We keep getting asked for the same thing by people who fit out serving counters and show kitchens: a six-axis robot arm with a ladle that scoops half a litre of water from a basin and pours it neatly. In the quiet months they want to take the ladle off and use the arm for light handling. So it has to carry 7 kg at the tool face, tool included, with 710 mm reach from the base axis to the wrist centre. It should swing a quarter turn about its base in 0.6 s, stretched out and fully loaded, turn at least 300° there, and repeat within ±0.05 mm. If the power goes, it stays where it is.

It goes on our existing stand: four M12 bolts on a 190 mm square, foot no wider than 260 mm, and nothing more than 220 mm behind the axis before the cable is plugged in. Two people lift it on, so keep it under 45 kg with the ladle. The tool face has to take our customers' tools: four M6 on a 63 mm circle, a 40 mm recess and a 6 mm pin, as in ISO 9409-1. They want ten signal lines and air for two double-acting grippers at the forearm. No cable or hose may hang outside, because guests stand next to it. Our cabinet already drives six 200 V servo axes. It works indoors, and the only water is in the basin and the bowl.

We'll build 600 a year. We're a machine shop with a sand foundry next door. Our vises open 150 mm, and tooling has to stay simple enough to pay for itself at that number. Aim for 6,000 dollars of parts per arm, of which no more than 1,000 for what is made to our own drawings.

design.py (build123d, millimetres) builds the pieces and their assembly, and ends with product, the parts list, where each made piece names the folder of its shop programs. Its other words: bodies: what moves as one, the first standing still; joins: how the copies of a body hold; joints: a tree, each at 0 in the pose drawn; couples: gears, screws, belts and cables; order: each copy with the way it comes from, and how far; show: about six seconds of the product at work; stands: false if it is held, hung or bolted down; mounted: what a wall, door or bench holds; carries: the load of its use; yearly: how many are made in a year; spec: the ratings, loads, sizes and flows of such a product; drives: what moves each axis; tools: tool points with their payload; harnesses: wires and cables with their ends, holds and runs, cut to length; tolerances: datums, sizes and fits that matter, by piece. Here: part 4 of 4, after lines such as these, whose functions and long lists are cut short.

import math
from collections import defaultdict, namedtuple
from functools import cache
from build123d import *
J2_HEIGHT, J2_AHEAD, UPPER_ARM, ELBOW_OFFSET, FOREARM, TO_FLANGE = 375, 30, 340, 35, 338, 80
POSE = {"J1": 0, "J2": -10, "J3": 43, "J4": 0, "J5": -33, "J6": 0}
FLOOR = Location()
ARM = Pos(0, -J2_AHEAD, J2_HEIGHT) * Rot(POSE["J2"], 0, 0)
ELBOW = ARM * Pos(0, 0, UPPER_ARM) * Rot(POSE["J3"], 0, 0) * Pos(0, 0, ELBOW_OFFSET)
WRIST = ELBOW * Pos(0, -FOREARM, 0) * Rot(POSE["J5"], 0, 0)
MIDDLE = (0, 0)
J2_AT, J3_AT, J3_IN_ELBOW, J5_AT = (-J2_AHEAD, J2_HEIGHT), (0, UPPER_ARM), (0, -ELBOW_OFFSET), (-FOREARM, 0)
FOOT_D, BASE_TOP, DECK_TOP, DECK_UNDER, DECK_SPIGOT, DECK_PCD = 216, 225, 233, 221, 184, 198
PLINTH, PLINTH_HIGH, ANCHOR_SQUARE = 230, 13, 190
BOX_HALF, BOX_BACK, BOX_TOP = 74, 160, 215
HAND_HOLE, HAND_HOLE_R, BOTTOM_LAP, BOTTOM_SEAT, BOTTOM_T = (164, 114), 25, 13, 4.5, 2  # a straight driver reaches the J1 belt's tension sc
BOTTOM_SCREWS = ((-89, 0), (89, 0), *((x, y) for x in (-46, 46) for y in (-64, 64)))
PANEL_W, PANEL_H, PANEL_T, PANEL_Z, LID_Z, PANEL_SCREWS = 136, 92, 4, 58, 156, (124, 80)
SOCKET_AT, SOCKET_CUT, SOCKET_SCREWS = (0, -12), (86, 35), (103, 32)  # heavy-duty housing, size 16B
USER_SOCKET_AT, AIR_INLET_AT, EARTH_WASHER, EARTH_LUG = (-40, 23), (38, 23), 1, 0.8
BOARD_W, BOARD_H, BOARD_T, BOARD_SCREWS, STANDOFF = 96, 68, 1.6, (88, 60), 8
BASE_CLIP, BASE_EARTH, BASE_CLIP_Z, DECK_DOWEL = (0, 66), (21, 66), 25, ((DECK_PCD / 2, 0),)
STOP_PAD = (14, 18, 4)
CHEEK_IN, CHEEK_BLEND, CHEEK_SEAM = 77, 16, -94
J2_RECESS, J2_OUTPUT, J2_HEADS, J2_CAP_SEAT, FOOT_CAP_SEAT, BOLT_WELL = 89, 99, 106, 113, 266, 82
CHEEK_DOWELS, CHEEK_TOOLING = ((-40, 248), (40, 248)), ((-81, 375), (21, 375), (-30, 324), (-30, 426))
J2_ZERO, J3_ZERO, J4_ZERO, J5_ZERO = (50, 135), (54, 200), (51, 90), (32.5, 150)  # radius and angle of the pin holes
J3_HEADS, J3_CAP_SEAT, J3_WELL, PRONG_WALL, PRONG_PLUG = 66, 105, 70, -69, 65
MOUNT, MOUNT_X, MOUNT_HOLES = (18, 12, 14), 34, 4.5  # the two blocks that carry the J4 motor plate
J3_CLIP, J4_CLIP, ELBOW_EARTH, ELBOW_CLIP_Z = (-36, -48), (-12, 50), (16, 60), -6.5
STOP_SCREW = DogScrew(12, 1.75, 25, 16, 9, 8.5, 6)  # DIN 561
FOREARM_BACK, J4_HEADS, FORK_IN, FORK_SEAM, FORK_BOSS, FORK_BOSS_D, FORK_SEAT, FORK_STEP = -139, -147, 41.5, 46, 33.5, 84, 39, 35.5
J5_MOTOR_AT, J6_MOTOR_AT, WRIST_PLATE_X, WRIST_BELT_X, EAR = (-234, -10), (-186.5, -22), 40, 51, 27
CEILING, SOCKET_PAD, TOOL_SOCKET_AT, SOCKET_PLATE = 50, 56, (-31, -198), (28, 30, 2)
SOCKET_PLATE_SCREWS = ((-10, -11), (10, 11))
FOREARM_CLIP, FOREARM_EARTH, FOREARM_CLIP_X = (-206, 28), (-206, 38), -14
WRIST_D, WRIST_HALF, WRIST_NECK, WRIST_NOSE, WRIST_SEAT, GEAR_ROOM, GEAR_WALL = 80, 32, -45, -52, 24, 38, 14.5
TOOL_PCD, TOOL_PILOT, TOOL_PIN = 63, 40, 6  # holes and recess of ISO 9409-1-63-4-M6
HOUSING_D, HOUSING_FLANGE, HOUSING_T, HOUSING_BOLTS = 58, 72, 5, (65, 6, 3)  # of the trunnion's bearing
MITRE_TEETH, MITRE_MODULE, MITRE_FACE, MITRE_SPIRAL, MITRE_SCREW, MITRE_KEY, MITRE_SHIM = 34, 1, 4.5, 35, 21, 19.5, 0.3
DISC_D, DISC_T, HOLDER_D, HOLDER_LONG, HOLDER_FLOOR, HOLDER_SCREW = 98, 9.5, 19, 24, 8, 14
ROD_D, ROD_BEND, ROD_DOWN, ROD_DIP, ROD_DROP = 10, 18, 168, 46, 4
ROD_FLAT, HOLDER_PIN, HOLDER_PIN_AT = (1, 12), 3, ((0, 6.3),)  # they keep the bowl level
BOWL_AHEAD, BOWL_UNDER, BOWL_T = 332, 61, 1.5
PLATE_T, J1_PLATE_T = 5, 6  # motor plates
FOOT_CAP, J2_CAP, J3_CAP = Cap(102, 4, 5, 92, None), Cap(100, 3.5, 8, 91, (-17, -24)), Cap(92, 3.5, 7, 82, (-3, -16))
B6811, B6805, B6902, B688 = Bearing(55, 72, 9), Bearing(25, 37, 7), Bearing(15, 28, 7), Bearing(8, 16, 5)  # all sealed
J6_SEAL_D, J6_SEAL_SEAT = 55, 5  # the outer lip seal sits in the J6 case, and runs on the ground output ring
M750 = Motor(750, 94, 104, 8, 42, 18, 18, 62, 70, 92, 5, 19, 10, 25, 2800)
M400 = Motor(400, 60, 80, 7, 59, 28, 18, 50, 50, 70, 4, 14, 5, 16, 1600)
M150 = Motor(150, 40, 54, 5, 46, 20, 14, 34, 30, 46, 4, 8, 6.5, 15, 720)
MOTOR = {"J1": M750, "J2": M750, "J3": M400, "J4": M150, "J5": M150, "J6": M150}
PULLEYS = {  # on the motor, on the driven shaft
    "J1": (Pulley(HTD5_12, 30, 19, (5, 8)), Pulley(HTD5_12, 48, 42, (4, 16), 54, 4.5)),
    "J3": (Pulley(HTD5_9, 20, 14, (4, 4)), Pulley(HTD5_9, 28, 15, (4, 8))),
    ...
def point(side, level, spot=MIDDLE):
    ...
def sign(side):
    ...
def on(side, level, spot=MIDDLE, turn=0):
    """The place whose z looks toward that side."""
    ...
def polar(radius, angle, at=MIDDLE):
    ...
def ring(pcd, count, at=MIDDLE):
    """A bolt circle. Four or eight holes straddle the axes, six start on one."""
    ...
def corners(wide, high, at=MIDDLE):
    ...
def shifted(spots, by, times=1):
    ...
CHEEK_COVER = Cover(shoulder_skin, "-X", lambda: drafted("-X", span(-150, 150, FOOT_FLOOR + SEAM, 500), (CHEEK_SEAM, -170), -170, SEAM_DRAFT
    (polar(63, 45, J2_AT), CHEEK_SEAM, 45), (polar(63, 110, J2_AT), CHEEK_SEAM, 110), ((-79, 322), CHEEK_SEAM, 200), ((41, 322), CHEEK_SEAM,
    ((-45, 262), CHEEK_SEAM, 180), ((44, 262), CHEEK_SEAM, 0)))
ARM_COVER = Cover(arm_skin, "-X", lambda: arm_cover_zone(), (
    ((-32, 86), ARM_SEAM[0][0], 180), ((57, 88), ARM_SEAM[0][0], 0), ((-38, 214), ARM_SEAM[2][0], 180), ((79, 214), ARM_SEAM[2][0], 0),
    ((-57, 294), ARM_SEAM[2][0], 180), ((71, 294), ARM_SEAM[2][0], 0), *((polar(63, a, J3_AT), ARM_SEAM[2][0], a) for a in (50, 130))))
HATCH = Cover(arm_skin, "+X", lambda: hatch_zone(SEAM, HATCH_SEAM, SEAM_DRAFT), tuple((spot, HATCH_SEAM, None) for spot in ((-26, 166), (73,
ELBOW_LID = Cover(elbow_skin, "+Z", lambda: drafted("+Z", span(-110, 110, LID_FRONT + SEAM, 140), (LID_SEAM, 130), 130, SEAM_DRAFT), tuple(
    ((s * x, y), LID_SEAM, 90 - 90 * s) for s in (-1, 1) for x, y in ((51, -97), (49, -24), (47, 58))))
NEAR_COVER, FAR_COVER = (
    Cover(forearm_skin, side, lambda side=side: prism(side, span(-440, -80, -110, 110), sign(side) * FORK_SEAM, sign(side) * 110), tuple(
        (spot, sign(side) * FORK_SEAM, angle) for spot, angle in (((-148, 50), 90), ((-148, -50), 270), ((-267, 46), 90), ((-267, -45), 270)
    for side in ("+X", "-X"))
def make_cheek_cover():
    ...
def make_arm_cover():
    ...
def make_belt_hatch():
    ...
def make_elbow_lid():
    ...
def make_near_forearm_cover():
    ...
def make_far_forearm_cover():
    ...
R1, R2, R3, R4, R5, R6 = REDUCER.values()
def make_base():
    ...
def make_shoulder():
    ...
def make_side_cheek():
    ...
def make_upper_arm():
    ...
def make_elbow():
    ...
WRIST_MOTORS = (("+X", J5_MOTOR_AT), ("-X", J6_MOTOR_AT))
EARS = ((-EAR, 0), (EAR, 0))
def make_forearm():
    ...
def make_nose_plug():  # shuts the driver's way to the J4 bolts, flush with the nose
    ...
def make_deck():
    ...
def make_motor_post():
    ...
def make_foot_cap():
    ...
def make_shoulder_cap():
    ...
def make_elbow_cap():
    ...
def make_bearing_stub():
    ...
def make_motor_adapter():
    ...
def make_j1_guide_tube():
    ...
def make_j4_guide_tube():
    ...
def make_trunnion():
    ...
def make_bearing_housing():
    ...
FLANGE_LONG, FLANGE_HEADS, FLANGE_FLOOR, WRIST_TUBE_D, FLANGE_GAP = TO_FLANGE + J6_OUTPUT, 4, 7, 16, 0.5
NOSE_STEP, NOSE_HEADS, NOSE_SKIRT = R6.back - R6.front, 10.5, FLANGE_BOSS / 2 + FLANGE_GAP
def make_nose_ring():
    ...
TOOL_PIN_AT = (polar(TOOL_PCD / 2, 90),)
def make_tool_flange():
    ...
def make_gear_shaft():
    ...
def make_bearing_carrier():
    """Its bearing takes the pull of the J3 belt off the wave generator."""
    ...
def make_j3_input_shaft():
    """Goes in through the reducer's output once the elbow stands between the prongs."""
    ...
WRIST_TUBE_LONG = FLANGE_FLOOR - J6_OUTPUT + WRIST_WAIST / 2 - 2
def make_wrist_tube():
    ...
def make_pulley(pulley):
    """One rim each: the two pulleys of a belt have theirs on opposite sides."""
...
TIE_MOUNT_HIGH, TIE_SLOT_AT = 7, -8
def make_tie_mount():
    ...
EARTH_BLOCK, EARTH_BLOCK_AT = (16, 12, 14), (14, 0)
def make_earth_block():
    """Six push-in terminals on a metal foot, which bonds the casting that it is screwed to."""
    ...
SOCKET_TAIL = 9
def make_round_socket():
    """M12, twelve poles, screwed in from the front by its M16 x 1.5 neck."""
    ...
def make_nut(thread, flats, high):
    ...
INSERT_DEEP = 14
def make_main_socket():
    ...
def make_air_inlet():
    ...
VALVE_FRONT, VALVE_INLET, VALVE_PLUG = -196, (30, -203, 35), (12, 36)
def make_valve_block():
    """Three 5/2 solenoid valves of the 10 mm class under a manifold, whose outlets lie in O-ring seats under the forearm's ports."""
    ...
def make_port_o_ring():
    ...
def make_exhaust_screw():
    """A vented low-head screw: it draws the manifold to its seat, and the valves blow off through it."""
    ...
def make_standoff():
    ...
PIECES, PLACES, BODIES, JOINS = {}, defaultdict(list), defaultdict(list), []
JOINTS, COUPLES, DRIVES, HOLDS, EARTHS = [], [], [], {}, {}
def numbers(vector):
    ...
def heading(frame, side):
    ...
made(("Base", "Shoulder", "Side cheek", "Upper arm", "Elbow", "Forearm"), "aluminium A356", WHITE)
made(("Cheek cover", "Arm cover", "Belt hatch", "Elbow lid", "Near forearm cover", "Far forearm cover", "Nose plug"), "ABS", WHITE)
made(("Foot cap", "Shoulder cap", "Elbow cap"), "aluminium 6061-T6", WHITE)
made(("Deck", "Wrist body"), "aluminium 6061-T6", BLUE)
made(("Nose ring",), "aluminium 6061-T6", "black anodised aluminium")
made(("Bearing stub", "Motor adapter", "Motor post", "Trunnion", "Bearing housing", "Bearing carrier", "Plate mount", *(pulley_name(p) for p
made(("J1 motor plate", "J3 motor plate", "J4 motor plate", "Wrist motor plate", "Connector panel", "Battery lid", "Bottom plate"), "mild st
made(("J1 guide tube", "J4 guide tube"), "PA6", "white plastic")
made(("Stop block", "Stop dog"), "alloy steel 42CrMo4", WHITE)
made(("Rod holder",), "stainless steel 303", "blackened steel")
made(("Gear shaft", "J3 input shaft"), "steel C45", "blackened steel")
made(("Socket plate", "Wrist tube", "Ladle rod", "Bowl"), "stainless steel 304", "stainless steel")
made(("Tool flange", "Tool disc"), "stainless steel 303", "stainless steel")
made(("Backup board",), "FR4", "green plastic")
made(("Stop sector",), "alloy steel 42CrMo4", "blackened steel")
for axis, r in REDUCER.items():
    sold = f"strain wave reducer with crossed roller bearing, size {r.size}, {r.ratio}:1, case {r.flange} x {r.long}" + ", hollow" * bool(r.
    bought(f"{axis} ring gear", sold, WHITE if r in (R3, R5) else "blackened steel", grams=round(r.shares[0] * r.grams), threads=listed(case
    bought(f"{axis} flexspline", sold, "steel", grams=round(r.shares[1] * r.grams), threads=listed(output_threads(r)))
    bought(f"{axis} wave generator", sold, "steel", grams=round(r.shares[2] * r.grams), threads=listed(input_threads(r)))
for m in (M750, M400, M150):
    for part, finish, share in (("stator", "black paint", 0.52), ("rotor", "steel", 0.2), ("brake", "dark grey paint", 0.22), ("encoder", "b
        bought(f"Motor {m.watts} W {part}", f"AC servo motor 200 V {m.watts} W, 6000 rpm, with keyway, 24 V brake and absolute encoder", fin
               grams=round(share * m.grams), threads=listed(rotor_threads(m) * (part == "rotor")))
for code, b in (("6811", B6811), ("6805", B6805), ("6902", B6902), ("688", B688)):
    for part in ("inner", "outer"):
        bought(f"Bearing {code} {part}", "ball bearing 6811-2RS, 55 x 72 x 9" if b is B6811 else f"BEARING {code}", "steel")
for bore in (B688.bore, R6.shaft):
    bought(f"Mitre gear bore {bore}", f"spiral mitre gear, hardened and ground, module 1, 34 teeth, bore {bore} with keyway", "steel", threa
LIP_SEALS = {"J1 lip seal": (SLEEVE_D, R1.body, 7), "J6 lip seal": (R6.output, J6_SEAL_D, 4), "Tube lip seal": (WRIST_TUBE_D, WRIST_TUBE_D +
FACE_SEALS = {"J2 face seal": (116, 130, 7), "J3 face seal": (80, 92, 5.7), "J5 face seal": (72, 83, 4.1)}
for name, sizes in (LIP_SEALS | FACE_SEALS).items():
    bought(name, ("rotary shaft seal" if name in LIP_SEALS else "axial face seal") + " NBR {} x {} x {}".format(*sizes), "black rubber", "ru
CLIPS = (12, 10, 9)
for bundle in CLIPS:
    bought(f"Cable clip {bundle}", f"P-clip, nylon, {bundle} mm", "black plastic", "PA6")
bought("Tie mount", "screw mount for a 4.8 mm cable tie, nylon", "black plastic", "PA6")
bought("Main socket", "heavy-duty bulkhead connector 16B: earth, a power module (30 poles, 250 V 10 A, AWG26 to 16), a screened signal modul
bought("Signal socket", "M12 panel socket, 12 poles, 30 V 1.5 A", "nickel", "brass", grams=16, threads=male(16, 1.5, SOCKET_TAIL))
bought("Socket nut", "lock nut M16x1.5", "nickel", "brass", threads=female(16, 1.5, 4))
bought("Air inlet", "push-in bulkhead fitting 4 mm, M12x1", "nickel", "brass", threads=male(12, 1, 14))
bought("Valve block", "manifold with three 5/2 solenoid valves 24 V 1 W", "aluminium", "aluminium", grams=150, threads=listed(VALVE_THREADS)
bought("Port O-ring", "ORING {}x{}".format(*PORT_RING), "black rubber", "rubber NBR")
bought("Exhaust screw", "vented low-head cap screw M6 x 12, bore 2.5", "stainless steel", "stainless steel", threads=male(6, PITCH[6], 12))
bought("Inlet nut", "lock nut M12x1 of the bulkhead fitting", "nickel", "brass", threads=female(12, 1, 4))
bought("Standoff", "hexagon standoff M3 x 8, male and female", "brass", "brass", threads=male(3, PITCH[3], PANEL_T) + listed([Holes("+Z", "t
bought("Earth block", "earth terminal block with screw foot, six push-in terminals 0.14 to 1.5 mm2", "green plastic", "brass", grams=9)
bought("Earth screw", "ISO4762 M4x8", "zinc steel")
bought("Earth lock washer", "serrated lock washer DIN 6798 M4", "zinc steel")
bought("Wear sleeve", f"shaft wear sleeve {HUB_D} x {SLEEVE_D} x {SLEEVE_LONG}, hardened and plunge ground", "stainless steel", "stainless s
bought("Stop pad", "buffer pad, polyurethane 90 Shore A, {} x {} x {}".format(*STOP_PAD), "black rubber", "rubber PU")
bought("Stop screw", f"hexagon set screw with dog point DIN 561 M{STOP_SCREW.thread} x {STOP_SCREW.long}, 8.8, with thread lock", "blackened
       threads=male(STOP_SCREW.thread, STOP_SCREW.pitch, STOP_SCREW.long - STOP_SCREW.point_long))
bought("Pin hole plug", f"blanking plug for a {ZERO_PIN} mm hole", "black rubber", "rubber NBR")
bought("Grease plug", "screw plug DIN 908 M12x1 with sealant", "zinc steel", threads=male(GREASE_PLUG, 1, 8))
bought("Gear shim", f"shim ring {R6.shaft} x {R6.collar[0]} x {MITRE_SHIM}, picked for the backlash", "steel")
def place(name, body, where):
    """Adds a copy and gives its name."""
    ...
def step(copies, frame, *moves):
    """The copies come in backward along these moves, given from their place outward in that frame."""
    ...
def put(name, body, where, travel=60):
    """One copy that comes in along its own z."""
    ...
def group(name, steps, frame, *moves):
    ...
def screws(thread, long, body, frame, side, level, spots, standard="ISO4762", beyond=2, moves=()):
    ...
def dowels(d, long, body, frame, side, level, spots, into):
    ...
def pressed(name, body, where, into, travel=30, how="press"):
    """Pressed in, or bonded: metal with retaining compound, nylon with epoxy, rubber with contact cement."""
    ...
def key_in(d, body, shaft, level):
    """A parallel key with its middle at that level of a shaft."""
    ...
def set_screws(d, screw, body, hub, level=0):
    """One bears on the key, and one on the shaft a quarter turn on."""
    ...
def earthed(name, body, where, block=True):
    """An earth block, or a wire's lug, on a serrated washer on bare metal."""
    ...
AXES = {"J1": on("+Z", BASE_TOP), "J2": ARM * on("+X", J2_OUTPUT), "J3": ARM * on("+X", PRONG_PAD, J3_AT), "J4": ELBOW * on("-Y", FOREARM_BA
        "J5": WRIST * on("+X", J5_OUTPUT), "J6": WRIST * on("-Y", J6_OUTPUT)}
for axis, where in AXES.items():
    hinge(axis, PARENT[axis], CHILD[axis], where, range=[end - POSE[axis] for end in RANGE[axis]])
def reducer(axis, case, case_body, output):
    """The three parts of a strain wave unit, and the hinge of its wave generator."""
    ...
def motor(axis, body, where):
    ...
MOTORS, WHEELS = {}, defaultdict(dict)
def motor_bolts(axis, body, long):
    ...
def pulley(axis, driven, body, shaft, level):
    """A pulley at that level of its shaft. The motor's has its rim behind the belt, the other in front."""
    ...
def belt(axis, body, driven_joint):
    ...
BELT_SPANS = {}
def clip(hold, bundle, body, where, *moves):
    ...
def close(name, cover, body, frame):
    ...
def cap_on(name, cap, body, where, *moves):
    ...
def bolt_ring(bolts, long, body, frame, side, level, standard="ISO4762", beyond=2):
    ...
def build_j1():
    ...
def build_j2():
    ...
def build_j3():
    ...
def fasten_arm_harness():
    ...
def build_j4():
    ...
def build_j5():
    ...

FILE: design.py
def build_j6():
    unit, nose, mitre = AXES["J6"], WRIST * on("-Y", WRIST_NOSE), WRIST * on("-Y", 0)
    gear = step(reducer("J6", unit, "wrist", unit), unit, (0, 0, 60)) + put("Gear shim", "J6 input", mitre * Pos(0, 0, WRIST_SEAT), -30) + key_in(R6.shaft, "J6 input", mitre, MITRE_KEY)
    gear += put("Mitre gear bore 21", "J6 input", mitre, -30) + set_screws(R6.shaft, (3, 3), "J6 input", mitre, MITRE_SCREW)
    COUPLES.append({"follows": "J6 shaft", "drive": "J6 input", "ratio": -1, "between": ["Mitre gear bore 8-1", "Mitre gear bore 21-1"]})
    steps = group("J6 reducer", gear, unit, (0, 0, 70))
    steps[-1] |= {"lead": 225, "at": numbers(unit.position)}  # it turns as the spiral teeth enter
    steps += put("Nose ring", "wrist", nose) + bolt_ring(R6.case_bolts, 16, "wrist", nose, "+Z", NOSE_HEADS)
    steps += pressed("J6 lip seal", "wrist", unit * Pos(0, 0, -J6_SEAL_SEAT), "J6 ring gear-1") + put("Tool flange", "flange", unit) + bolt_ring(R6.output_bolts, 12, "flange", unit, "+Z", FLANGE_HEADS)
    steps += pressed("Wrist tube", "flange", unit * Pos(0, 0, FLANGE_FLOOR - WRIST_TUBE_LONG), "Tool flange-1", 130, "glue")
    pad = ELBOW * on("+Z", SOCKET_PAD, TOOL_SOCKET_AT)
    socket = put("Socket plate", "forearm", pad) + put("Signal socket", "forearm", pad * Pos(0, 0, SOCKET_PLATE[2])) + put("Socket nut", "forearm", pad * on("-Z", 0))
    steps += group("tool socket", socket, pad, (0, 0, 30)) + screws(3, 8, "forearm", pad, "+Z", SOCKET_PLATE[2], SOCKET_PLATE_SCREWS, "ISO7380")
    steps += clip("forearm", CLIPS[2], "forearm", ELBOW * on("-X", FOREARM_CLIP_X, FOREARM_CLIP, 90), (0, 0, 3), (-9, 0, 0))
    steps += earthed("forearm", "forearm", ELBOW * on("-X", FOREARM_CLIP_X, FOREARM_EARTH), block=False) + clip("elbow rear", CLIPS[2], "elbow", ELBOW * on("+Z", ELBOW_CLIP_Z, J4_CLIP))
    for axis, (side, at), driven in zip(("J5", "J6"), WRIST_MOTORS, ("J5 input", "J6 shaft")):
        drive = ELBOW * on(side, sign(side) * WRIST_PLATE_X, at, 90 - 90 * sign(side))
        carried = motor(axis, "forearm", drive) + put("Wrist motor plate", "forearm", drive) + motor_bolts(axis, "forearm", 10) + pulley(axis, 0, f"{axis} rotor", drive, WRIST_BELT_X - WRIST_PLATE_X)
        steps += group(f"{axis} motor", carried, drive, (0, 0, 110)) + screws(3, 10, "forearm", drive, "+Z", PLATE_T, EARS) + belt(axis, "forearm", driven)
    return steps


PANEL, LID = (on("+Y", BOX_BACK, (0, z), 180) for z in (PANEL_Z, LID_Z))
BOARD = LID * Pos(0, 0, -STANDOFF) * Rot(0, 180, 0)


def build_panels():
    panel = put("Connector panel", "base", PANEL) + put("Main socket", "base", PANEL * Pos(*SOCKET_AT, PANEL_T)) + screws(4, 8, "base", PANEL, "+Z", PANEL_T + 4, corners(*SOCKET_SCREWS, SOCKET_AT))
    panel += put("Signal socket", "base", PANEL * Pos(*USER_SOCKET_AT, PANEL_T)) + put("Air inlet", "base", PANEL * Pos(*AIR_INLET_AT, PANEL_T))
    panel += put("Socket nut", "base", PANEL * on("-Z", 0, USER_SOCKET_AT)) + put("Inlet nut", "base", PANEL * on("-Z", 0, AIR_INLET_AT))
    lid = put("Battery lid", "base", LID) + step([place("Standoff", "base", LID * on("-Z", 0, spot)) for spot in corners(*BOARD_SCREWS)], LID, (0, 0, -20))
    lid += put("Backup board", "base", BOARD) + screws(3, 6, "base", BOARD, "+Z", BOARD_T, corners(*BOARD_SCREWS), "ISO7380")
    steps = []
    for name, pieces, where in (("connector panel", panel, PANEL), ("battery lid", lid, LID)):
        steps += group(name, pieces, where, (0, 0, 60)) + screws(4, 10, "base", where, "+Z", PANEL_T, corners(*PANEL_SCREWS))
    return steps


def build_covers():
    bottom = on("-Z", BOTTOM_SEAT)
    steps = put("Bottom plate", "base", bottom, 20) + screws(4, 8, "base", bottom, "+Z", BOTTOM_T, BOTTOM_SCREWS, "ISO7380")
    steps += pressed("Pin hole plug", "upper arm", ARM * on("-X", -PRONG_PLUG, polar(*J3_ZERO, J3_AT)), "Upper arm-1")
    steps += pressed("Pin hole plug", "forearm", ELBOW * on("-X", -FORK_SEAT - HOUSING_T, polar(*J5_ZERO, J5_AT)), "Bearing housing-1")
    steps += cap_on("Shoulder cap", J2_CAP, "shoulder", on("+X", J2_CAP_SEAT, J2_AT)) + cap_on("Elbow cap", J3_CAP, "upper arm", ARM * on("+X", J3_CAP_SEAT, J3_AT))
    steps += close("Cheek cover", CHEEK_COVER, "shoulder", FLOOR) + close("Arm cover", ARM_COVER, "upper arm", ARM) + close("Belt hatch", HATCH, "upper arm", ARM)
    return steps + close("Elbow lid", ELBOW_LID, "elbow", ELBOW) + close("Near forearm cover", NEAR_COVER, "forearm", ELBOW) + close("Far forearm cover", FAR_COVER, "forearm", ELBOW)


def build_ladle():
    disc = WRIST * on("-Y", -TO_FLANGE)
    holder = disc * Pos(0, 0, HOLDER_SEAT)
    mount = put("Tool disc", "flange", disc) + dowels(HOLDER_PIN, 6, "flange", holder, "+Z", -3, HOLDER_PIN_AT, "Tool disc-1")
    mount += put("Rod holder", "flange", holder) + screws(6, 12, "flange", disc, "-Z", HOLDER_HEAD, (MIDDLE,))
    mount += dowels(TOOL_PIN, 10, "flange", disc, "-Z", 5, TOOL_PIN_AT, "Tool disc-1")
    steps = group("tool mount", mount, disc, (0, 0, 40)) + screws(6, 10, "flange", disc, "+Z", DISC_HEADS, ring(TOOL_PCD, 4))
    ladle = put("Ladle rod", "flange", WRIST) + step([place("Bowl", "flange", WRIST * Pos(0, -BOWL_AHEAD, -BOWL_UNDER))], disc, (0, 0, 30))
    JOINS.append(["Bowl-1", "Ladle rod-1", "weld"])  # TIG
    return steps + group("ladle", ladle, disc, (0, 0, 40)) + screws(4, 6, "flange", holder, "+X", ROD_D / 2 - ROD_FLAT[0] + 6, ((0, HOLDER_SCREW),))


ORDER = build_j1() + build_j2() + build_j3() + fasten_arm_harness() + build_j4() + build_j5() + build_j6() + build_panels() + build_covers() + build_ladle()


# ================================================================ the harness
# The controller stands in a cabinet of its own and feeds these rails through the main socket:
#   200 V three-phase, one servo driver a motor: 4.1 A rated and 12.3 A peak on J1 and J2, 2.4 and 7.2 on J3, 1.6 and 4.8 on J4 to J6
#   24 V, one output a brake (0.35 A each) and a valve (0.04 A each)
#   5 V, 0.15 A an encoder, and one RS-485 input for each
# The backup board gives the encoders 4.3 V, 0.04 mA each. Supply and backup are twisted pairs of loose wires; the data pair has a screen, which is
# connected at both ends. Twelve user lines, 30 V 0.5 A, and the air go through to the forearm. All that shares a bundle is insulated for 600 V.
# Every link but the wrist, which holds nothing electric, has its own earth wire, and every earth wire its own terminal.
# Each driver guards its motor against overload, and the cabinet fuses every rail.
# The stop button and the guard door open both channels of the cabinet's contactor: the drivers lose their supply and the brakes close.
WIRE_SIZE, MOTOR_AMPS = {750: 20, 400: 22, 150: 24}, {750: 4.1, 400: 2.4, 150: 1.6}
USER_COLOURS = ("brown", "blue", "white", "green", "pink", "yellow", "black", "grey", "red", "violet", "orange", "turquoise")
ENCODER_CORES = (("5V", "orange", 0.15), ("0V", "grey", 0.15), ("data A", "blue", 0.02), ("data B", "white", 0.02), ("screen", "black", 0), ("VBAT", "pink", 0.001), ("GND", "violet", 0.001))
DATA_PINS = (3, 4, 5)
VALVE_NETS = ("valve 0V", "valve 1", "valve 2", "valve 3")
# The forearm's harness is plugged to the arm's under the elbow's lid; each of its plugs passes the J4 tube.
ELBOW_PLUG_Y = 28
Plug = namedtuple("Plug", "by x z ahead behind")  # with the free lengths on its two sides
ELBOW_PLUGS = {"J5 power": Plug("Micro-Fit 2x3", -31, 1, 75, 80), "J6 power": Plug("Micro-Fit 2x3", -41, 5, 80, 85), "J5 encoder": Plug("DF11 8", -39, 20, 85, 90),
               "J6 encoder": Plug("DF11 8", -39, 27, 90, 95), "user": Plug("DF11 12", -38, 34, 95, 100), "valves": Plug("DF11 4", -44, 41, 100, 105), "air": Plug("fitting", -41, 13, 85, 100)}


def at(frame, *spot):
    return numbers((frame * Pos(*spot)).position)


def wire_end(copy, by, frame, spot, out, **more):
    return {"on": copy, "by": by, "at": at(frame, *spot), "out": numbers(heading(frame, out)), "row": numbers(heading(frame, "+X")), **more}


def pins(frame, spots, level):
    return {str(n): at(frame, *spot, level) for n, spot in enumerate(spots, 1)}


def round_socket_end(copy, frame):
    return wire_end(copy, "solder", frame, (0, 0, -SOCKET_TAIL), "-Z", pins=pins(frame, ring(9, 9) + ring(3.2, 3), -SOCKET_TAIL))


def module_end(x):  # crimp contacts
    module = PANEL * Pos(SOCKET_AT[0] + x, SOCKET_AT[1], PANEL_T - INSERT_DEEP)
    return wire_end("Main socket-1", "spring", module, (0, 0, 0), "-Z", pins=pins(module, [(5 * (k // 6 - 2.5), 4 * (k % 6 - 2.5)) for k in range(36)], 0))


def block_end(name, terminals):
    copy, frame = EARTHS[name]
    spots = shifted([(5 * (k // 2 - 1), 6 * (k % 2) - 3) for k in terminals], EARTH_BLOCK_AT)
    return wire_end(copy, "spring", frame, (*(EARTH_BLOCK_AT if spots[1:] else spots[0]), EARTH_BLOCK[2]), "+Z", pins=pins(frame, spots, EARTH_BLOCK[2]))


def lug_end(name, out):
    copy, frame = EARTHS[name]
    return wire_end(copy, "ring M4", frame, (0, 0, 0), out) | {"row": numbers(heading(frame, "+Z"))}


def motor_ends(*axes):
    return {f"{axis} {plug}": wire_end(MOTORS[axis][1], by, MOTORS[axis][0], motor_socket(MOTOR[axis], plug == "power"), "+Y", keyed="labelled with its axis")
            for axis in axes for plug, by in (("power", "Micro-Fit 2x3"), ("encoder", "JST GH 7"))}


def elbow_end(name, out, mate):
    plug = ELBOW_PLUGS[name]
    return wire_end("Elbow-1", plug.by, ELBOW, (plug.x, ELBOW_PLUG_Y, plug.z), out, mates=mate, keyed="labelled with its axis")


def wire(net, start, end, awg, colour, *amps):
    return [net, start, end, f"AWG{awg} PTFE flex 600 V {colour}", *amps]


def earth_wire(start, end, awg=18):
    return wire("PE", start, end, awg, "green-yellow")


def motor_wires(axis, source, before, earth):
    """Phases and brake from five pins of the source, and the motor's earth."""
    watts, plug = MOTOR[axis].watts, f"{axis} power"
    cores = [(phase, WIRE_SIZE[watts], colour, MOTOR_AMPS[watts]) for phase, colour in zip("UVW", ("red", "white", "black"))] + [("brake 24V", 26, "brown", 0.35), ("brake 0V", 26, "blue", 0.35)]
    return [wire(f"{axis} {net}", f"{source}.{before + n}", f"{plug}.{n}", *rest) for n, (net, *rest) in enumerate(cores, 1)] + [earth_wire(earth, f"{plug}.6", WIRE_SIZE[watts])]


def encoder_net(axis, core):
    return core if core in ("VBAT", "GND") else f"{axis} {core}"


def encoder_wire(axis, pin, start, end):
    core, colour, amps = ENCODER_CORES[pin - 1]
    return wire(encoder_net(axis, core), start, end, 28, colour, amps)


def encoder_cable(axis, source, pins=DATA_PINS):
    cores = [ENCODER_CORES[pin - 1] for pin in DATA_PINS]
    return {"kind": "1x2x0.08 screened twisted PTFE robot cable 600 V", "d": 2.7, "from": source, "to": f"{axis} encoder",
            "cores": [[encoder_net(axis, core), str(start), str(end), colour, amps] for start, end, (core, colour, amps) in zip(pins, DATA_PINS, cores)]}


def user_wires(start, end):
    return [wire(f"user {n}", f"{start}.{n}", f"{end}.{n}", 28, colour, 0.5) for n, colour in enumerate(USER_COLOURS, 1)]


def valve_wires(source, before):
    return [wire(net, f"{source}.{before + n}", f"valves.{n}", 28, USER_COLOURS[n], 0.13) for n, net in enumerate(VALVE_NETS, 1)]


def hose(start):
    return {"kind": "PU hose 4 mm", "d": 4, "from": start, "to": "air"}


def run(start, long, end, frame, *spots):
    return [start, long, *(at(frame, *spot) for spot in spots), end]


def twisting(start, long, end, *stretches):
    """Across a joint the wires lie loose and greased in a braided sleeve."""
    return {"via": [start, long, *(at(frame, *spot) for frame, *spots in stretches for spot in spots), end], "cover": "braid"}


ARM_ENDS = {
    "power": module_end(19), "signal": module_end(-19), "jackets": {"by": "strip", "at": [5, 112, 42], "along": [0, 1, 0]},
    "cells": {"board": "Backup board-1", "ref": "J1"},
    "user in": round_socket_end("Signal socket-2", PANEL * Pos(*USER_SOCKET_AT, PANEL_T)),
    "air in": wire_end("Air inlet-1", "fitting", PANEL, (*AIR_INLET_AT, PANEL_T - 14), "-Z"),
    "base earth": block_end("base", range(4)), "shoulder earth": lug_end("shoulder", "-Y"), "arm earth": block_end("arm", range(4)), "elbow earth": block_end("elbow", range(4)),
    **motor_ends("J1", "J2", "J3", "J4"), **{name: elbow_end(name, "-Y", f"Forearm.{name} in") for name in ELBOW_PLUGS},
}
BUNDLE_Z = BASE_CLIP_Z + TIE_MOUNT_HIGH + CLIPS[0] / 2
BASE_HOLDS = {"base": {"tie": "Tie mount-1", "at": [0, BASE_CLIP[1] + TIE_SLOT_AT, BUNDLE_Z], "along": [0, 1, 0]}, "panel": {"at": [0, 84, BUNDLE_Z], "along": [0, 1, 0]}}
JACKET_PINS = {axis: range(3 * k + 1, 3 * k + 4) for k, axis in enumerate(MOTOR)}
ARM_WIRES = [earth_wire("power.36", "base earth.1"), earth_wire("base earth.2", "shoulder earth.1"), earth_wire("base earth.3", "arm earth.1"), earth_wire("arm earth.2", "elbow earth.1"),
             *user_wires("user in", "user"), *valve_wires("signal", 30)]
for k, (axis, earth) in enumerate(zip(MOTOR, ("base earth.4", "arm earth.3", "arm earth.4", "elbow earth.2", "elbow earth.3", "elbow earth.4"))):
    sources = [f"signal.{5 * k + n}" for n in range(1, 6)] + [f"cells.{2 * k + n}" for n in (1, 2)]
    ARM_WIRES += motor_wires(axis, "power", 5 * k, earth)
    stripped = {pin: f"jackets.{n}" for pin, n in zip(DATA_PINS, JACKET_PINS[axis])}
    ARM_WIRES += [encoder_wire(axis, pin, source, stripped.get(pin, f"{axis} encoder.{pin}")) for pin, source in enumerate(sources, 1)]
ARM_RUNS = [
    run("power", 72, "panel", FLOOR, (-17, 120, 43)),
    run("signal", 45, "jackets", FLOOR),
    run("cells", 120, "jackets", FLOOR, (22, 132, 120), (19, 134, 70)),
    run("jackets", 29, "panel", FLOOR),
    run("base earth", 90, "panel", FLOOR, (36, 94, 54), (12, 100, 54)),
    run("user in", 105, "panel", FLOOR, (30, 134, 70), (4, 110, 54)),
    run("air in", 100, "panel", FLOOR, (-30, 126, 68)),
    run("panel", 26, "base", FLOOR),
    run("panel", 105, "J1 power", FLOOR, (-20, 80, 46), (-55, 80, 50), (-60, 80, 66)),
    run("panel", 115, "J1 encoder", FLOOR, (-20, 76, 46), (-52, 68, 44), (-60, 67, 62)),
    twisting("base", 530, "cheek", (FLOOR, (-6, 15, 36), (-24, -35, 38), (0, -68, 54), (20, -42, 76), (4, -8, 108), (0, 0, 150), (4, 0, 225), (-25, 0, 253), (-75, 0, 250), (-96, -6, 272))),
    twisting("cheek", 300, "arm", (FLOOR, (-102, -14, 342)), (ARM, (-78, 4, 4), (-50, -20, -12), (-42, -48, 4), (-44, -30, 42), (-44, -8, 72))),
    run("cheek", 60, "shoulder earth", FLOOR, (-93, -16, 318), (-92, -32, 324)),
    run("arm", 145, "J2 power", ARM, (-40, -7, 130), (-16, -4, 124), (-18, 5, 75)),
    run("arm", 145, "J2 encoder", ARM, (-40, -10, 132), (-12, -12, 124), (-18, -7, 75)),
    run("arm", 75, "J3 power", ARM, (-40, -18, 138), (-33, -16, 156)),
    run("arm", 115, "J3 encoder", ARM, (-52, -4, 134), (-65, -6, 154), (-56, -24, 158), (-38, -20, 148)),
    run("arm", 85, "arm earth", ARM, (-56, 6, 132), (-68, 28, 120)),
    twisting("arm", 420, "elbow front", (ARM, (-62, -4, 152), (-80, 0, 200), (-84, 0, 250), (-92, 0, 305), (-64, 0, 340)), (ELBOW, (-30, -22, -40), (-24, -62, -40), (-26, -74, -16))),
    run("elbow front", 115, "J4 power", ELBOW, (0, -32, 15), (32, -28, 20), (38, -14, 30)),
    run("elbow front", 130, "J4 encoder", ELBOW, (0, -36, 15), (34, -34, 20), (40, -16, 44)),
    run("elbow front", 150, "elbow earth", ELBOW, (-4, -5, 16), (20, 38, 30), (30, 58, 28)),
    *[run("elbow front", plug.ahead, name, ELBOW, (0.7 * plug.x, -12, 14 + 0.6 * plug.z)) for name, plug in ELBOW_PLUGS.items()],
]
FOREARM_ENDS = {
    **{f"{name} in": elbow_end(name, "+Y", f"Arm.{name}") for name in ELBOW_PLUGS}, **motor_ends("J5", "J6"),
    "earth in": block_end("elbow", (5,)), "earth": lug_end("forearm", "-X"),
    "user": round_socket_end("Signal socket-1", ELBOW * Pos(*TOOL_SOCKET_AT, SOCKET_PAD + SOCKET_PLATE[2])),
    "valves": wire_end("Valve block-1", "JST PH 4", ELBOW * on("-Y", VALVE_FRONT, VALVE_PLUG), (0, 0, 0), "+Z"),
    "air": wire_end("Valve block-1", "fitting", ELBOW, VALVE_INLET, "-Y"),
}
FOREARM_WIRES = [earth_wire("earth in.1", "earth.1"), *user_wires("user in", "user"), *valve_wires("valves in", 0),
                 *(row for axis in ("J5", "J6") for row in motor_wires(axis, f"{axis} power in", 0, f"{axis} power in.6"))]
FOREARM_WIRES += [encoder_wire(axis, pin, f"{axis} encoder in.{pin}", f"{axis} encoder.{pin}") for axis in ("J5", "J6") for pin in range(1, len(ENCODER_CORES) + 1) if pin not in DATA_PINS]
FOREARM_RUNS = [
    *[run(f"{name} in", plug.behind, "elbow rear", ELBOW, (0.6 * plug.x, 72, 0.5 * plug.z)) for name, plug in ELBOW_PLUGS.items()],
    run("earth in", 75, "elbow rear", ELBOW, (28, 68, 24), (8, 74, 8)),
    twisting("elbow rear", 380, "forearm", (ELBOW, (2, 24, -12), (3, 14, -48), (3, -12, -72), (3, -38, -48), (1, -58, -10), (0, -92, 0), (0, -142, 0), (-14, -175, 12))),
    run("forearm", 110, "air", ELBOW, (-10, -236, 22), (20, -236, 32)),
    run("forearm", 75, "valves", ELBOW, (-8, -226, 24), (10, -216, 34)),
    run("forearm", 60, "earth", ELBOW, (-17, -228, 26)),
    run("forearm", 100, "user", ELBOW, (-26, -224, 24), (-38, -205, 20), (-36, -188, 26)),
    run("forearm", 80, "J5 power", ELBOW, (-20, -228, 24), (-24, -230, 40), (-35, -228, 32)),
    run("forearm", 125, "J5 encoder", ELBOW, (-10, -230, 22), (-16, -240, 42), (-35, -240, 32)),
    run("forearm", 100, "J6 power", ELBOW, (0, -226, 16), (28, -212, 20), (36, -197, 18)),
    run("forearm", 125, "J6 encoder", ELBOW, (0, -232, 17), (24, -208, 18), (35, -186, 19)),
]
HARNESSES = [
    {"name": "Arm", "after": "J3 belt-1", "ends": ARM_ENDS, "runs": ARM_RUNS, "wires": ARM_WIRES,
     "holds": BASE_HOLDS | {name: HOLDS[name] for name in ("cheek", "arm", "elbow front")},
     "cables": [hose("air in"), *(encoder_cable(axis, "jackets", JACKET_PINS[axis]) for axis in MOTOR)]},
    {"name": "Forearm", "after": "Wrist tube-1", "ends": FOREARM_ENDS, "runs": FOREARM_RUNS, "wires": FOREARM_WIRES,
     "holds": {name: HOLDS[name] for name in ("elbow rear", "forearm")},
     "cables": [hose("air in"), *(encoder_cable(axis, f"{axis} encoder in") for axis in ("J5", "J6"))]},
]


def dowel_holes(side, level, spots):
    """Two close fits share these joints, so the dowel holes are held to a close position."""
    return {"features": [{"at": numbers(point(side, level, spot)), "size": "H7", "position": 0.02} for spot in spots]}


TOLERANCES = {"Shoulder": dowel_holes("-X", 3 - CHEEK_IN, CHEEK_DOWELS), "Side cheek": dowel_holes("+X", -3 - CHEEK_IN, CHEEK_DOWELS),
              "Base": dowel_holes("+Z", BASE_TOP - 3, DECK_DOWEL), "Deck": dowel_holes("+Z", BASE_TOP + 3, DECK_DOWEL)}


def copies(name, shape):
    return [where * shape for where in PLACES[name]]


if __name__ == "__main__":
    assembly = Compound(children=[
        *copies("Base", make_base()),  # Base
        *copies("Shoulder", make_shoulder()),  # Shoulder
        *copies("Side cheek", make_side_cheek()),  # Side cheek
        *copies("Upper arm", make_upper_arm()),  # Upper arm
        *copies("Elbow", make_elbow()),  # Elbow
        *copies("Forearm", make_forearm()),  # Forearm
        *copies("Cheek cover", make_cheek_cover()),  # Cheek cover
        *copies("Arm cover", make_arm_cover()),  # Arm cover
        *copies("Belt hatch", make_belt_hatch()),  # Belt hatch
        *copies("Elbow lid", make_elbow_lid()),  # Elbow lid
        *copies("Near forearm cover", make_near_forearm_cover()),  # Near forearm cover
        *copies("Far forearm cover", make_far_forearm_cover()),  # Far forearm cover
        *copies("Nose plug", make_nose_plug()),  # Nose plug
        *copies("Foot cap", make_foot_cap()),  # Foot cap
        *copies("Shoulder cap", make_shoulder_cap()),  # Shoulder cap
        *copies("Elbow cap", make_elbow_cap()),  # Elbow cap
        *copies("Deck", make_deck()),  # Deck
        *copies("Wrist body", make_wrist_body()),  # Wrist body
        *copies("Nose ring", make_nose_ring()),  # Nose ring
        *copies("Bearing stub", make_bearing_stub()),  # Bearing stub
        *copies("Motor adapter", make_motor_adapter()),  # Motor adapter
        *copies("Motor post", make_motor_post()),  # Motor post
        *copies("Trunnion", make_trunnion()),  # Trunnion
        *copies("Bearing housing", make_bearing_housing()),  # Bearing housing
        *copies("Bearing carrier", make_bearing_carrier()),  # Bearing carrier
        *copies("Plate mount", make_block(MOUNT, MOUNT_CUTS)),  # Plate mount
        *copies("Pulley 5M z30 bore 19", make_pulley(PULLEYS["J1"][0])),  # Pulley 5M z30 bore 19
        *copies("Pulley 5M z48 bore 42", make_pulley(PULLEYS["J1"][1])),  # Pulley 5M z48 bore 42
        *copies("Pulley 5M z20 bore 14", make_pulley(PULLEYS["J3"][0])),  # Pulley 5M z20 bore 14
        *copies("Pulley 5M z28 bore 15", make_pulley(PULLEYS["J3"][1])),  # Pulley 5M z28 bore 15
        *copies("Pulley 3M z35 bore 8", make_pulley(PULLEYS["J4"][0])),  # Pulley 3M z35 bore 8
        *copies("Pulley 3M z42 bore 24", make_pulley(PULLEYS["J4"][1])),  # Pulley 3M z42 bore 24
        *copies("Pulley 3M z25 bore 8", make_pulley(PULLEYS["J5"][0])),  # Pulley 3M z25 bore 8
        *copies("Pulley 3M z30 bore 8", make_pulley(PULLEYS["J5"][1])),  # Pulley 3M z30 bore 8
        *copies("Pulley 3M z28 bore 8", make_pulley(PULLEYS["J6"][0])),  # Pulley 3M z28 bore 8
        *copies("Pulley 3M z24 bore 8", make_pulley(PULLEYS["J6"][1])),  # Pulley 3M z24 bore 8
        *copies("J1 motor plate", make_plate("J1 motor plate")),  # J1 motor plate
        *copies("J3 motor plate", make_plate("J3 motor plate")),  # J3 motor plate
        *copies("J4 motor plate", make_plate("J4 motor plate")),  # J4 motor plate
        *copies("Wrist motor plate", make_plate("Wrist motor plate")),  # Wrist motor plate
        *copies("Connector panel", make_plate("Connector panel")),  # Connector panel
        *copies("Battery lid", make_plate("Battery lid")),  # Battery lid
        *copies("Bottom plate", make_plate("Bottom plate")),  # Bottom plate
        *copies("J1 guide tube", make_j1_guide_tube()),  # J1 guide tube
        *copies("J4 guide tube", make_j4_guide_tube()),  # J4 guide tube
        *copies("Stop block", make_stop_block()),  # Stop block
        *copies("Stop dog", make_stop_dog()),  # Stop dog
        *copies("Rod holder", make_rod_holder()),  # Rod holder
        *copies("Gear shaft", make_gear_shaft()),  # Gear shaft
        *copies("J3 input shaft", make_j3_input_shaft()),  # J3 input shaft
        *copies("Socket plate", make_plate("Socket plate")),  # Socket plate
        *copies("Wrist tube", make_wrist_tube()),  # Wrist tube
        *copies("Ladle rod", make_ladle_rod()),  # Ladle rod
        *copies("Bowl", make_bowl()),  # Bowl
        *copies("Tool flange", make_tool_flange()),  # Tool flange
        *copies("Tool disc", make_tool_disc()),  # Tool disc
        *copies("Backup board", make_backup_board()),  # Backup board
        *copies("Stop sector", make_stop_sector()),  # Stop sector
        *copies("J1 ring gear", make_reducer_case(R1)),  # J1 ring gear
        *copies("J1 flexspline", make_reducer_output(R1)),  # J1 flexspline
        *copies("J1 wave generator", make_wave_generator(R1)),  # J1 wave generator
        *copies("J2 ring gear", make_reducer_case(R2)),  # J2 ring gear
        *copies("J2 flexspline", make_reducer_output(R2)),  # J2 flexspline
        *copies("J2 wave generator", make_wave_generator(R2)),  # J2 wave generator
        *copies("J3 ring gear", make_reducer_case(R3)),  # J3 ring gear
        *copies("J3 flexspline", make_reducer_output(R3)),  # J3 flexspline
        *copies("J3 wave generator", make_wave_generator(R3)),  # J3 wave generator
        *copies("J4 ring gear", make_reducer_case(R4)),  # J4 ring gear
        *copies("J4 flexspline", make_reducer_output(R4)),  # J4 flexspline

        *copies("J4 wave generator", make_wave_generator(R4)),  # J4 wave generator
        *copies("J5 ring gear", make_reducer_case(R5)),  # J5 ring gear
        *copies("J5 flexspline", make_reducer_output(R5)),  # J5 flexspline
        *copies("J5 wave generator", make_wave_generator(R5)),  # J5 wave generator
        *copies("J6 ring gear", make_reducer_case(R6)),  # J6 ring gear
        *copies("J6 flexspline", make_reducer_output(R6)),  # J6 flexspline
        *copies("J6 wave generator", make_wave_generator(R6)),  # J6 wave generator
        *copies("Motor 750 W stator", make_motor_stator(M750)),  # Motor 750 W stator
        *copies("Motor 750 W rotor", make_motor_rotor(M750)),  # Motor 750 W rotor
        *copies("Motor 750 W brake", make_motor_brake(M750)),  # Motor 750 W brake
        *copies("Motor 750 W encoder", make_motor_encoder(M750)),  # Motor 750 W encoder
        *copies("Motor 400 W stator", make_motor_stator(M400)),  # Motor 400 W stator
        *copies("Motor 400 W rotor", make_motor_rotor(M400)),  # Motor 400 W rotor
        *copies("Motor 400 W brake", make_motor_brake(M400)),  # Motor 400 W brake
        *copies("Motor 400 W encoder", make_motor_encoder(M400)),  # Motor 400 W encoder
        *copies("Motor 150 W stator", make_motor_stator(M150)),  # Motor 150 W stator
        *copies("Motor 150 W rotor", make_motor_rotor(M150)),  # Motor 150 W rotor
        *copies("Motor 150 W brake", make_motor_brake(M150)),  # Motor 150 W brake
        *copies("Motor 150 W encoder", make_motor_encoder(M150)),  # Motor 150 W encoder
        *copies("Bearing 6811 inner", make_bearing_ring(B6811, False)),  # Bearing 6811 inner
        *copies("Bearing 6811 outer", make_bearing_ring(B6811, True)),  # Bearing 6811 outer
        *copies("Bearing 6805 inner", make_bearing_ring(B6805, False)),  # Bearing 6805 inner
        *copies("Bearing 6805 outer", make_bearing_ring(B6805, True)),  # Bearing 6805 outer
        *copies("Bearing 6902 inner", make_bearing_ring(B6902, False)),  # Bearing 6902 inner
        *copies("Bearing 6902 outer", make_bearing_ring(B6902, True)),  # Bearing 6902 outer
        *copies("Bearing 688 inner", make_bearing_ring(B688, False)),  # Bearing 688 inner
        *copies("Bearing 688 outer", make_bearing_ring(B688, True)),  # Bearing 688 outer
        *copies("Mitre gear bore 8", make_mitre_gear(8)),  # Mitre gear bore 8
        *copies("Mitre gear bore 21", make_mitre_gear(21)),  # Mitre gear bore 21
        *copies("J1 lip seal", make_lip_seal(*LIP_SEALS["J1 lip seal"])),  # J1 lip seal
        *copies("J6 lip seal", make_lip_seal(*LIP_SEALS["J6 lip seal"])),  # J6 lip seal
        *copies("Tube lip seal", make_lip_seal(*LIP_SEALS["Tube lip seal"])),  # Tube lip seal
        *copies("J2 face seal", make_face_seal(*FACE_SEALS["J2 face seal"])),  # J2 face seal
        *copies("J3 face seal", make_face_seal(*FACE_SEALS["J3 face seal"])),  # J3 face seal
        *copies("J5 face seal", make_face_seal(*FACE_SEALS["J5 face seal"])),  # J5 face seal
        *copies("Cable clip 12", make_clip(12)),  # Cable clip 12
        *copies("Cable clip 10", make_clip(10)),  # Cable clip 10
        *copies("Cable clip 9", make_clip(9)),  # Cable clip 9
        *copies("Tie mount", make_tie_mount()),  # Tie mount
        *copies("Main socket", make_main_socket()),  # Main socket
        *copies("Signal socket", make_round_socket()),  # Signal socket
        *copies("Socket nut", make_nut(16, 18, 4)),  # Socket nut
        *copies("Air inlet", make_air_inlet()),  # Air inlet
        *copies("Valve block", make_valve_block()),  # Valve block
        *copies("Port O-ring", make_port_o_ring()),  # Port O-ring
        *copies("Exhaust screw", make_exhaust_screw()),  # Exhaust screw
        *copies("Inlet nut", make_nut(12, 14, 4)),  # Inlet nut
        *copies("Standoff", make_standoff()),  # Standoff
        *copies("Earth block", make_earth_block()),  # Earth block
        *copies("Earth screw", make_screw("ISO4762", 4, 8)),  # Earth screw
        *copies("Earth lock washer", make_ring(4.3, 8, EARTH_WASHER)),  # Earth lock washer
        *copies("Wear sleeve", make_wear_sleeve()),  # Wear sleeve
        *copies("Stop pad", make_block(STOP_PAD)),  # Stop pad
        *copies("Stop screw", make_dog_screw(STOP_SCREW)),  # Stop screw
        *copies("Pin hole plug", make_pin_hole_plug()),  # Pin hole plug
        *copies("Grease plug", make_grease_plug()),  # Grease plug
        *copies("Gear shim", make_ring(R6.shaft, R6.collar[0], MITRE_SHIM)),  # Gear shim
        *copies("Cap screw M5x20", make_screw("ISO4762", 5, 20)),  # Cap screw M5x20
        *copies("Cap screw M4x16", make_screw("ISO4762", 4, 16)),  # Cap screw M4x16
        *copies("Cap screw M6x16", make_screw("ISO4762", 6, 16)),  # Cap screw M6x16
        *copies("Cap screw M5x14", make_screw("ISO4762", 5, 14)),  # Cap screw M5x14
        *copies("Key 6x14", make_block((6, 14, 6))),  # Key 6x14
        *copies("Set screw M5x8", make_screw("ISO4026", 5, 8)),  # Set screw M5x8
        *copies("J1 belt", make_belt(PULLEYS["J1"], BELT_SPANS["J1"])),  # J1 belt
        *copies("Cap screw M4x8", make_screw("ISO4762", 4, 8)),  # Cap screw M4x8
        *copies("Dowel 5x10", make_dowel(5, 10)),  # Dowel 5x10
        *copies("Cap screw M5x12", make_screw("ISO4762", 5, 12)),  # Cap screw M5x12
        *copies("Countersunk screw M6x16", make_screw("ISO10642", 6, 16)),  # Countersunk screw M6x16
        *copies("Cap screw M6x25", make_screw("ISO4762", 6, 25)),  # Cap screw M6x25
        *copies("Cap screw M5x16", make_screw("ISO4762", 5, 16)),  # Cap screw M5x16
        *copies("Cap screw M5x30", make_screw("ISO4762", 5, 30)),  # Cap screw M5x30
        *copies("Cap screw M6x20", make_screw("ISO4762", 6, 20)),  # Cap screw M6x20
        *copies("Cap screw M4x12", make_screw("ISO4762", 4, 12)),  # Cap screw M4x12
        *copies("Key 5x10", make_block((5, 10, 5))),  # Key 5x10
        *copies("Set screw M4x8", make_screw("ISO4026", 4, 8)),  # Set screw M4x8
        *copies("Cap screw M5x60", make_screw("ISO4762", 5, 60)),  # Cap screw M5x60
        *copies("Cap screw M4x10", make_screw("ISO4762", 4, 10)),  # Cap screw M4x10
        *copies("Set screw M4x4", make_screw("ISO4026", 4, 4)),  # Set screw M4x4
        *copies("J3 belt", make_belt(PULLEYS["J3"], BELT_SPANS["J3"])),  # J3 belt
        *copies("Button screw M3x6", make_screw("ISO7380", 3, 6)),  # Button screw M3x6
        *copies("Cap screw M3x12", make_screw("ISO4762", 3, 12)),  # Cap screw M3x12
        *copies("Cap screw M4x20", make_screw("ISO4762", 4, 20)),  # Cap screw M4x20
        *copies("Key 3x8", make_block((3, 8, 3))),  # Key 3x8
        *copies("Set screw M3x8", make_screw("ISO4026", 3, 8)),  # Set screw M3x8
        *copies("J4 belt", make_belt(PULLEYS["J4"], BELT_SPANS["J4"])),  # J4 belt
        *copies("Set screw M5x5", make_screw("ISO4026", 5, 5)),  # Set screw M5x5
        *copies("Set screw M3x4", make_screw("ISO4026", 3, 4)),  # Set screw M3x4
        *copies("Cap screw M3x10", make_screw("ISO4762", 3, 10)),  # Cap screw M3x10
        *copies("Countersunk screw M4x10", make_screw("ISO10642", 4, 10)),  # Countersunk screw M4x10
        *copies("Key 2x8", make_block((2, 8, 2))),  # Key 2x8
        *copies("Set screw M3x3", make_screw("ISO4026", 3, 3)),  # Set screw M3x3
        *copies("Cap screw M3x16", make_screw("ISO4762", 3, 16)),  # Cap screw M3x16
        *copies("Button screw M3x8", make_screw("ISO7380", 3, 8)),  # Button screw M3x8
        *copies("Button screw M3x10", make_screw("ISO7380", 3, 10)),  # Button screw M3x10
        *copies("J5 belt", make_belt(PULLEYS["J5"], BELT_SPANS["J5"])),  # J5 belt
        *copies("J6 belt", make_belt(PULLEYS["J6"], BELT_SPANS["J6"])),  # J6 belt
        *copies("Button screw M4x8", make_screw("ISO7380", 4, 8)),  # Button screw M4x8
        *copies("Set screw M8x5", make_screw("ISO4026", 8, 5)),  # Set screw M8x5
        *copies("Cap screw M3x8", make_screw("ISO4762", 3, 8)),  # Cap screw M3x8
        *copies("Cap screw M3x6", make_screw("ISO4762", 3, 6)),  # Cap screw M3x6
        *copies("Dowel 3x6", make_dowel(3, 6)),  # Dowel 3x6
        *copies("Cap screw M6x12", make_screw("ISO4762", 6, 12)),  # Cap screw M6x12
        *copies("Dowel 6x10", make_dowel(6, 10)),  # Dowel 6x10
        *copies("Cap screw M6x10", make_screw("ISO4762", 6, 10)),  # Cap screw M6x10
        *copies("Cap screw M4x6", make_screw("ISO4762", 4, 6)),  # Cap screw M4x6
    ])

product = {
    "name": "Six-axis articulated robot arm, 7 kg, 710 mm, with a pouring ladle",
    "yearly": 600,
    "pieces": PIECES,
    "bodies": dict(BODIES),
    "joins": JOINS,
    "joints": JOINTS,
    "couples": COUPLES,
    "drives": sorted(DRIVES, key=lambda drive: drive["joint"]),
    "tools": [{"on": "Tool flange-1", "at": numbers((WRIST * Pos(0, -TO_FLANGE, 0)).position), "payload_kg": 7}],
    "order": ORDER,
    "harnesses": HARNESSES,
    "tolerances": TOLERANCES,
    "show": [
        {"move": {"J1": -25, "J2": 35, "J3": -5, "J5": -15}, "seconds": 1.2},
        {"move": {"J1": -25, "J2": 15, "J3": -45, "J5": 30}, "seconds": 1.0},
        {"move": {"J1": 70, "J2": 30, "J3": -115, "J5": 85}, "seconds": 1.5},
        {"move": {"J4": 30, "J5": 105, "J6": 110}, "seconds": 1.2},
        {"move": dict.fromkeys(POSE, 0), "seconds": 1.5},
    ],
    "stands": False,
    "mounted": ["Base-1"],
    "carries": [{"on": ["Tool flange-1"], "newtons": 69}, {"on": ["Bowl-1"], "newtons": 6}],
    "spec": {"grams": 38000, "mates": [["Tool flange-1", f"PCD {TOOL_PCD}"], ["Base-1", f"holes {ANCHOR_SQUARE}"]]},  # the mass is an estimate: 37 kg for the arm, and the ladle
}
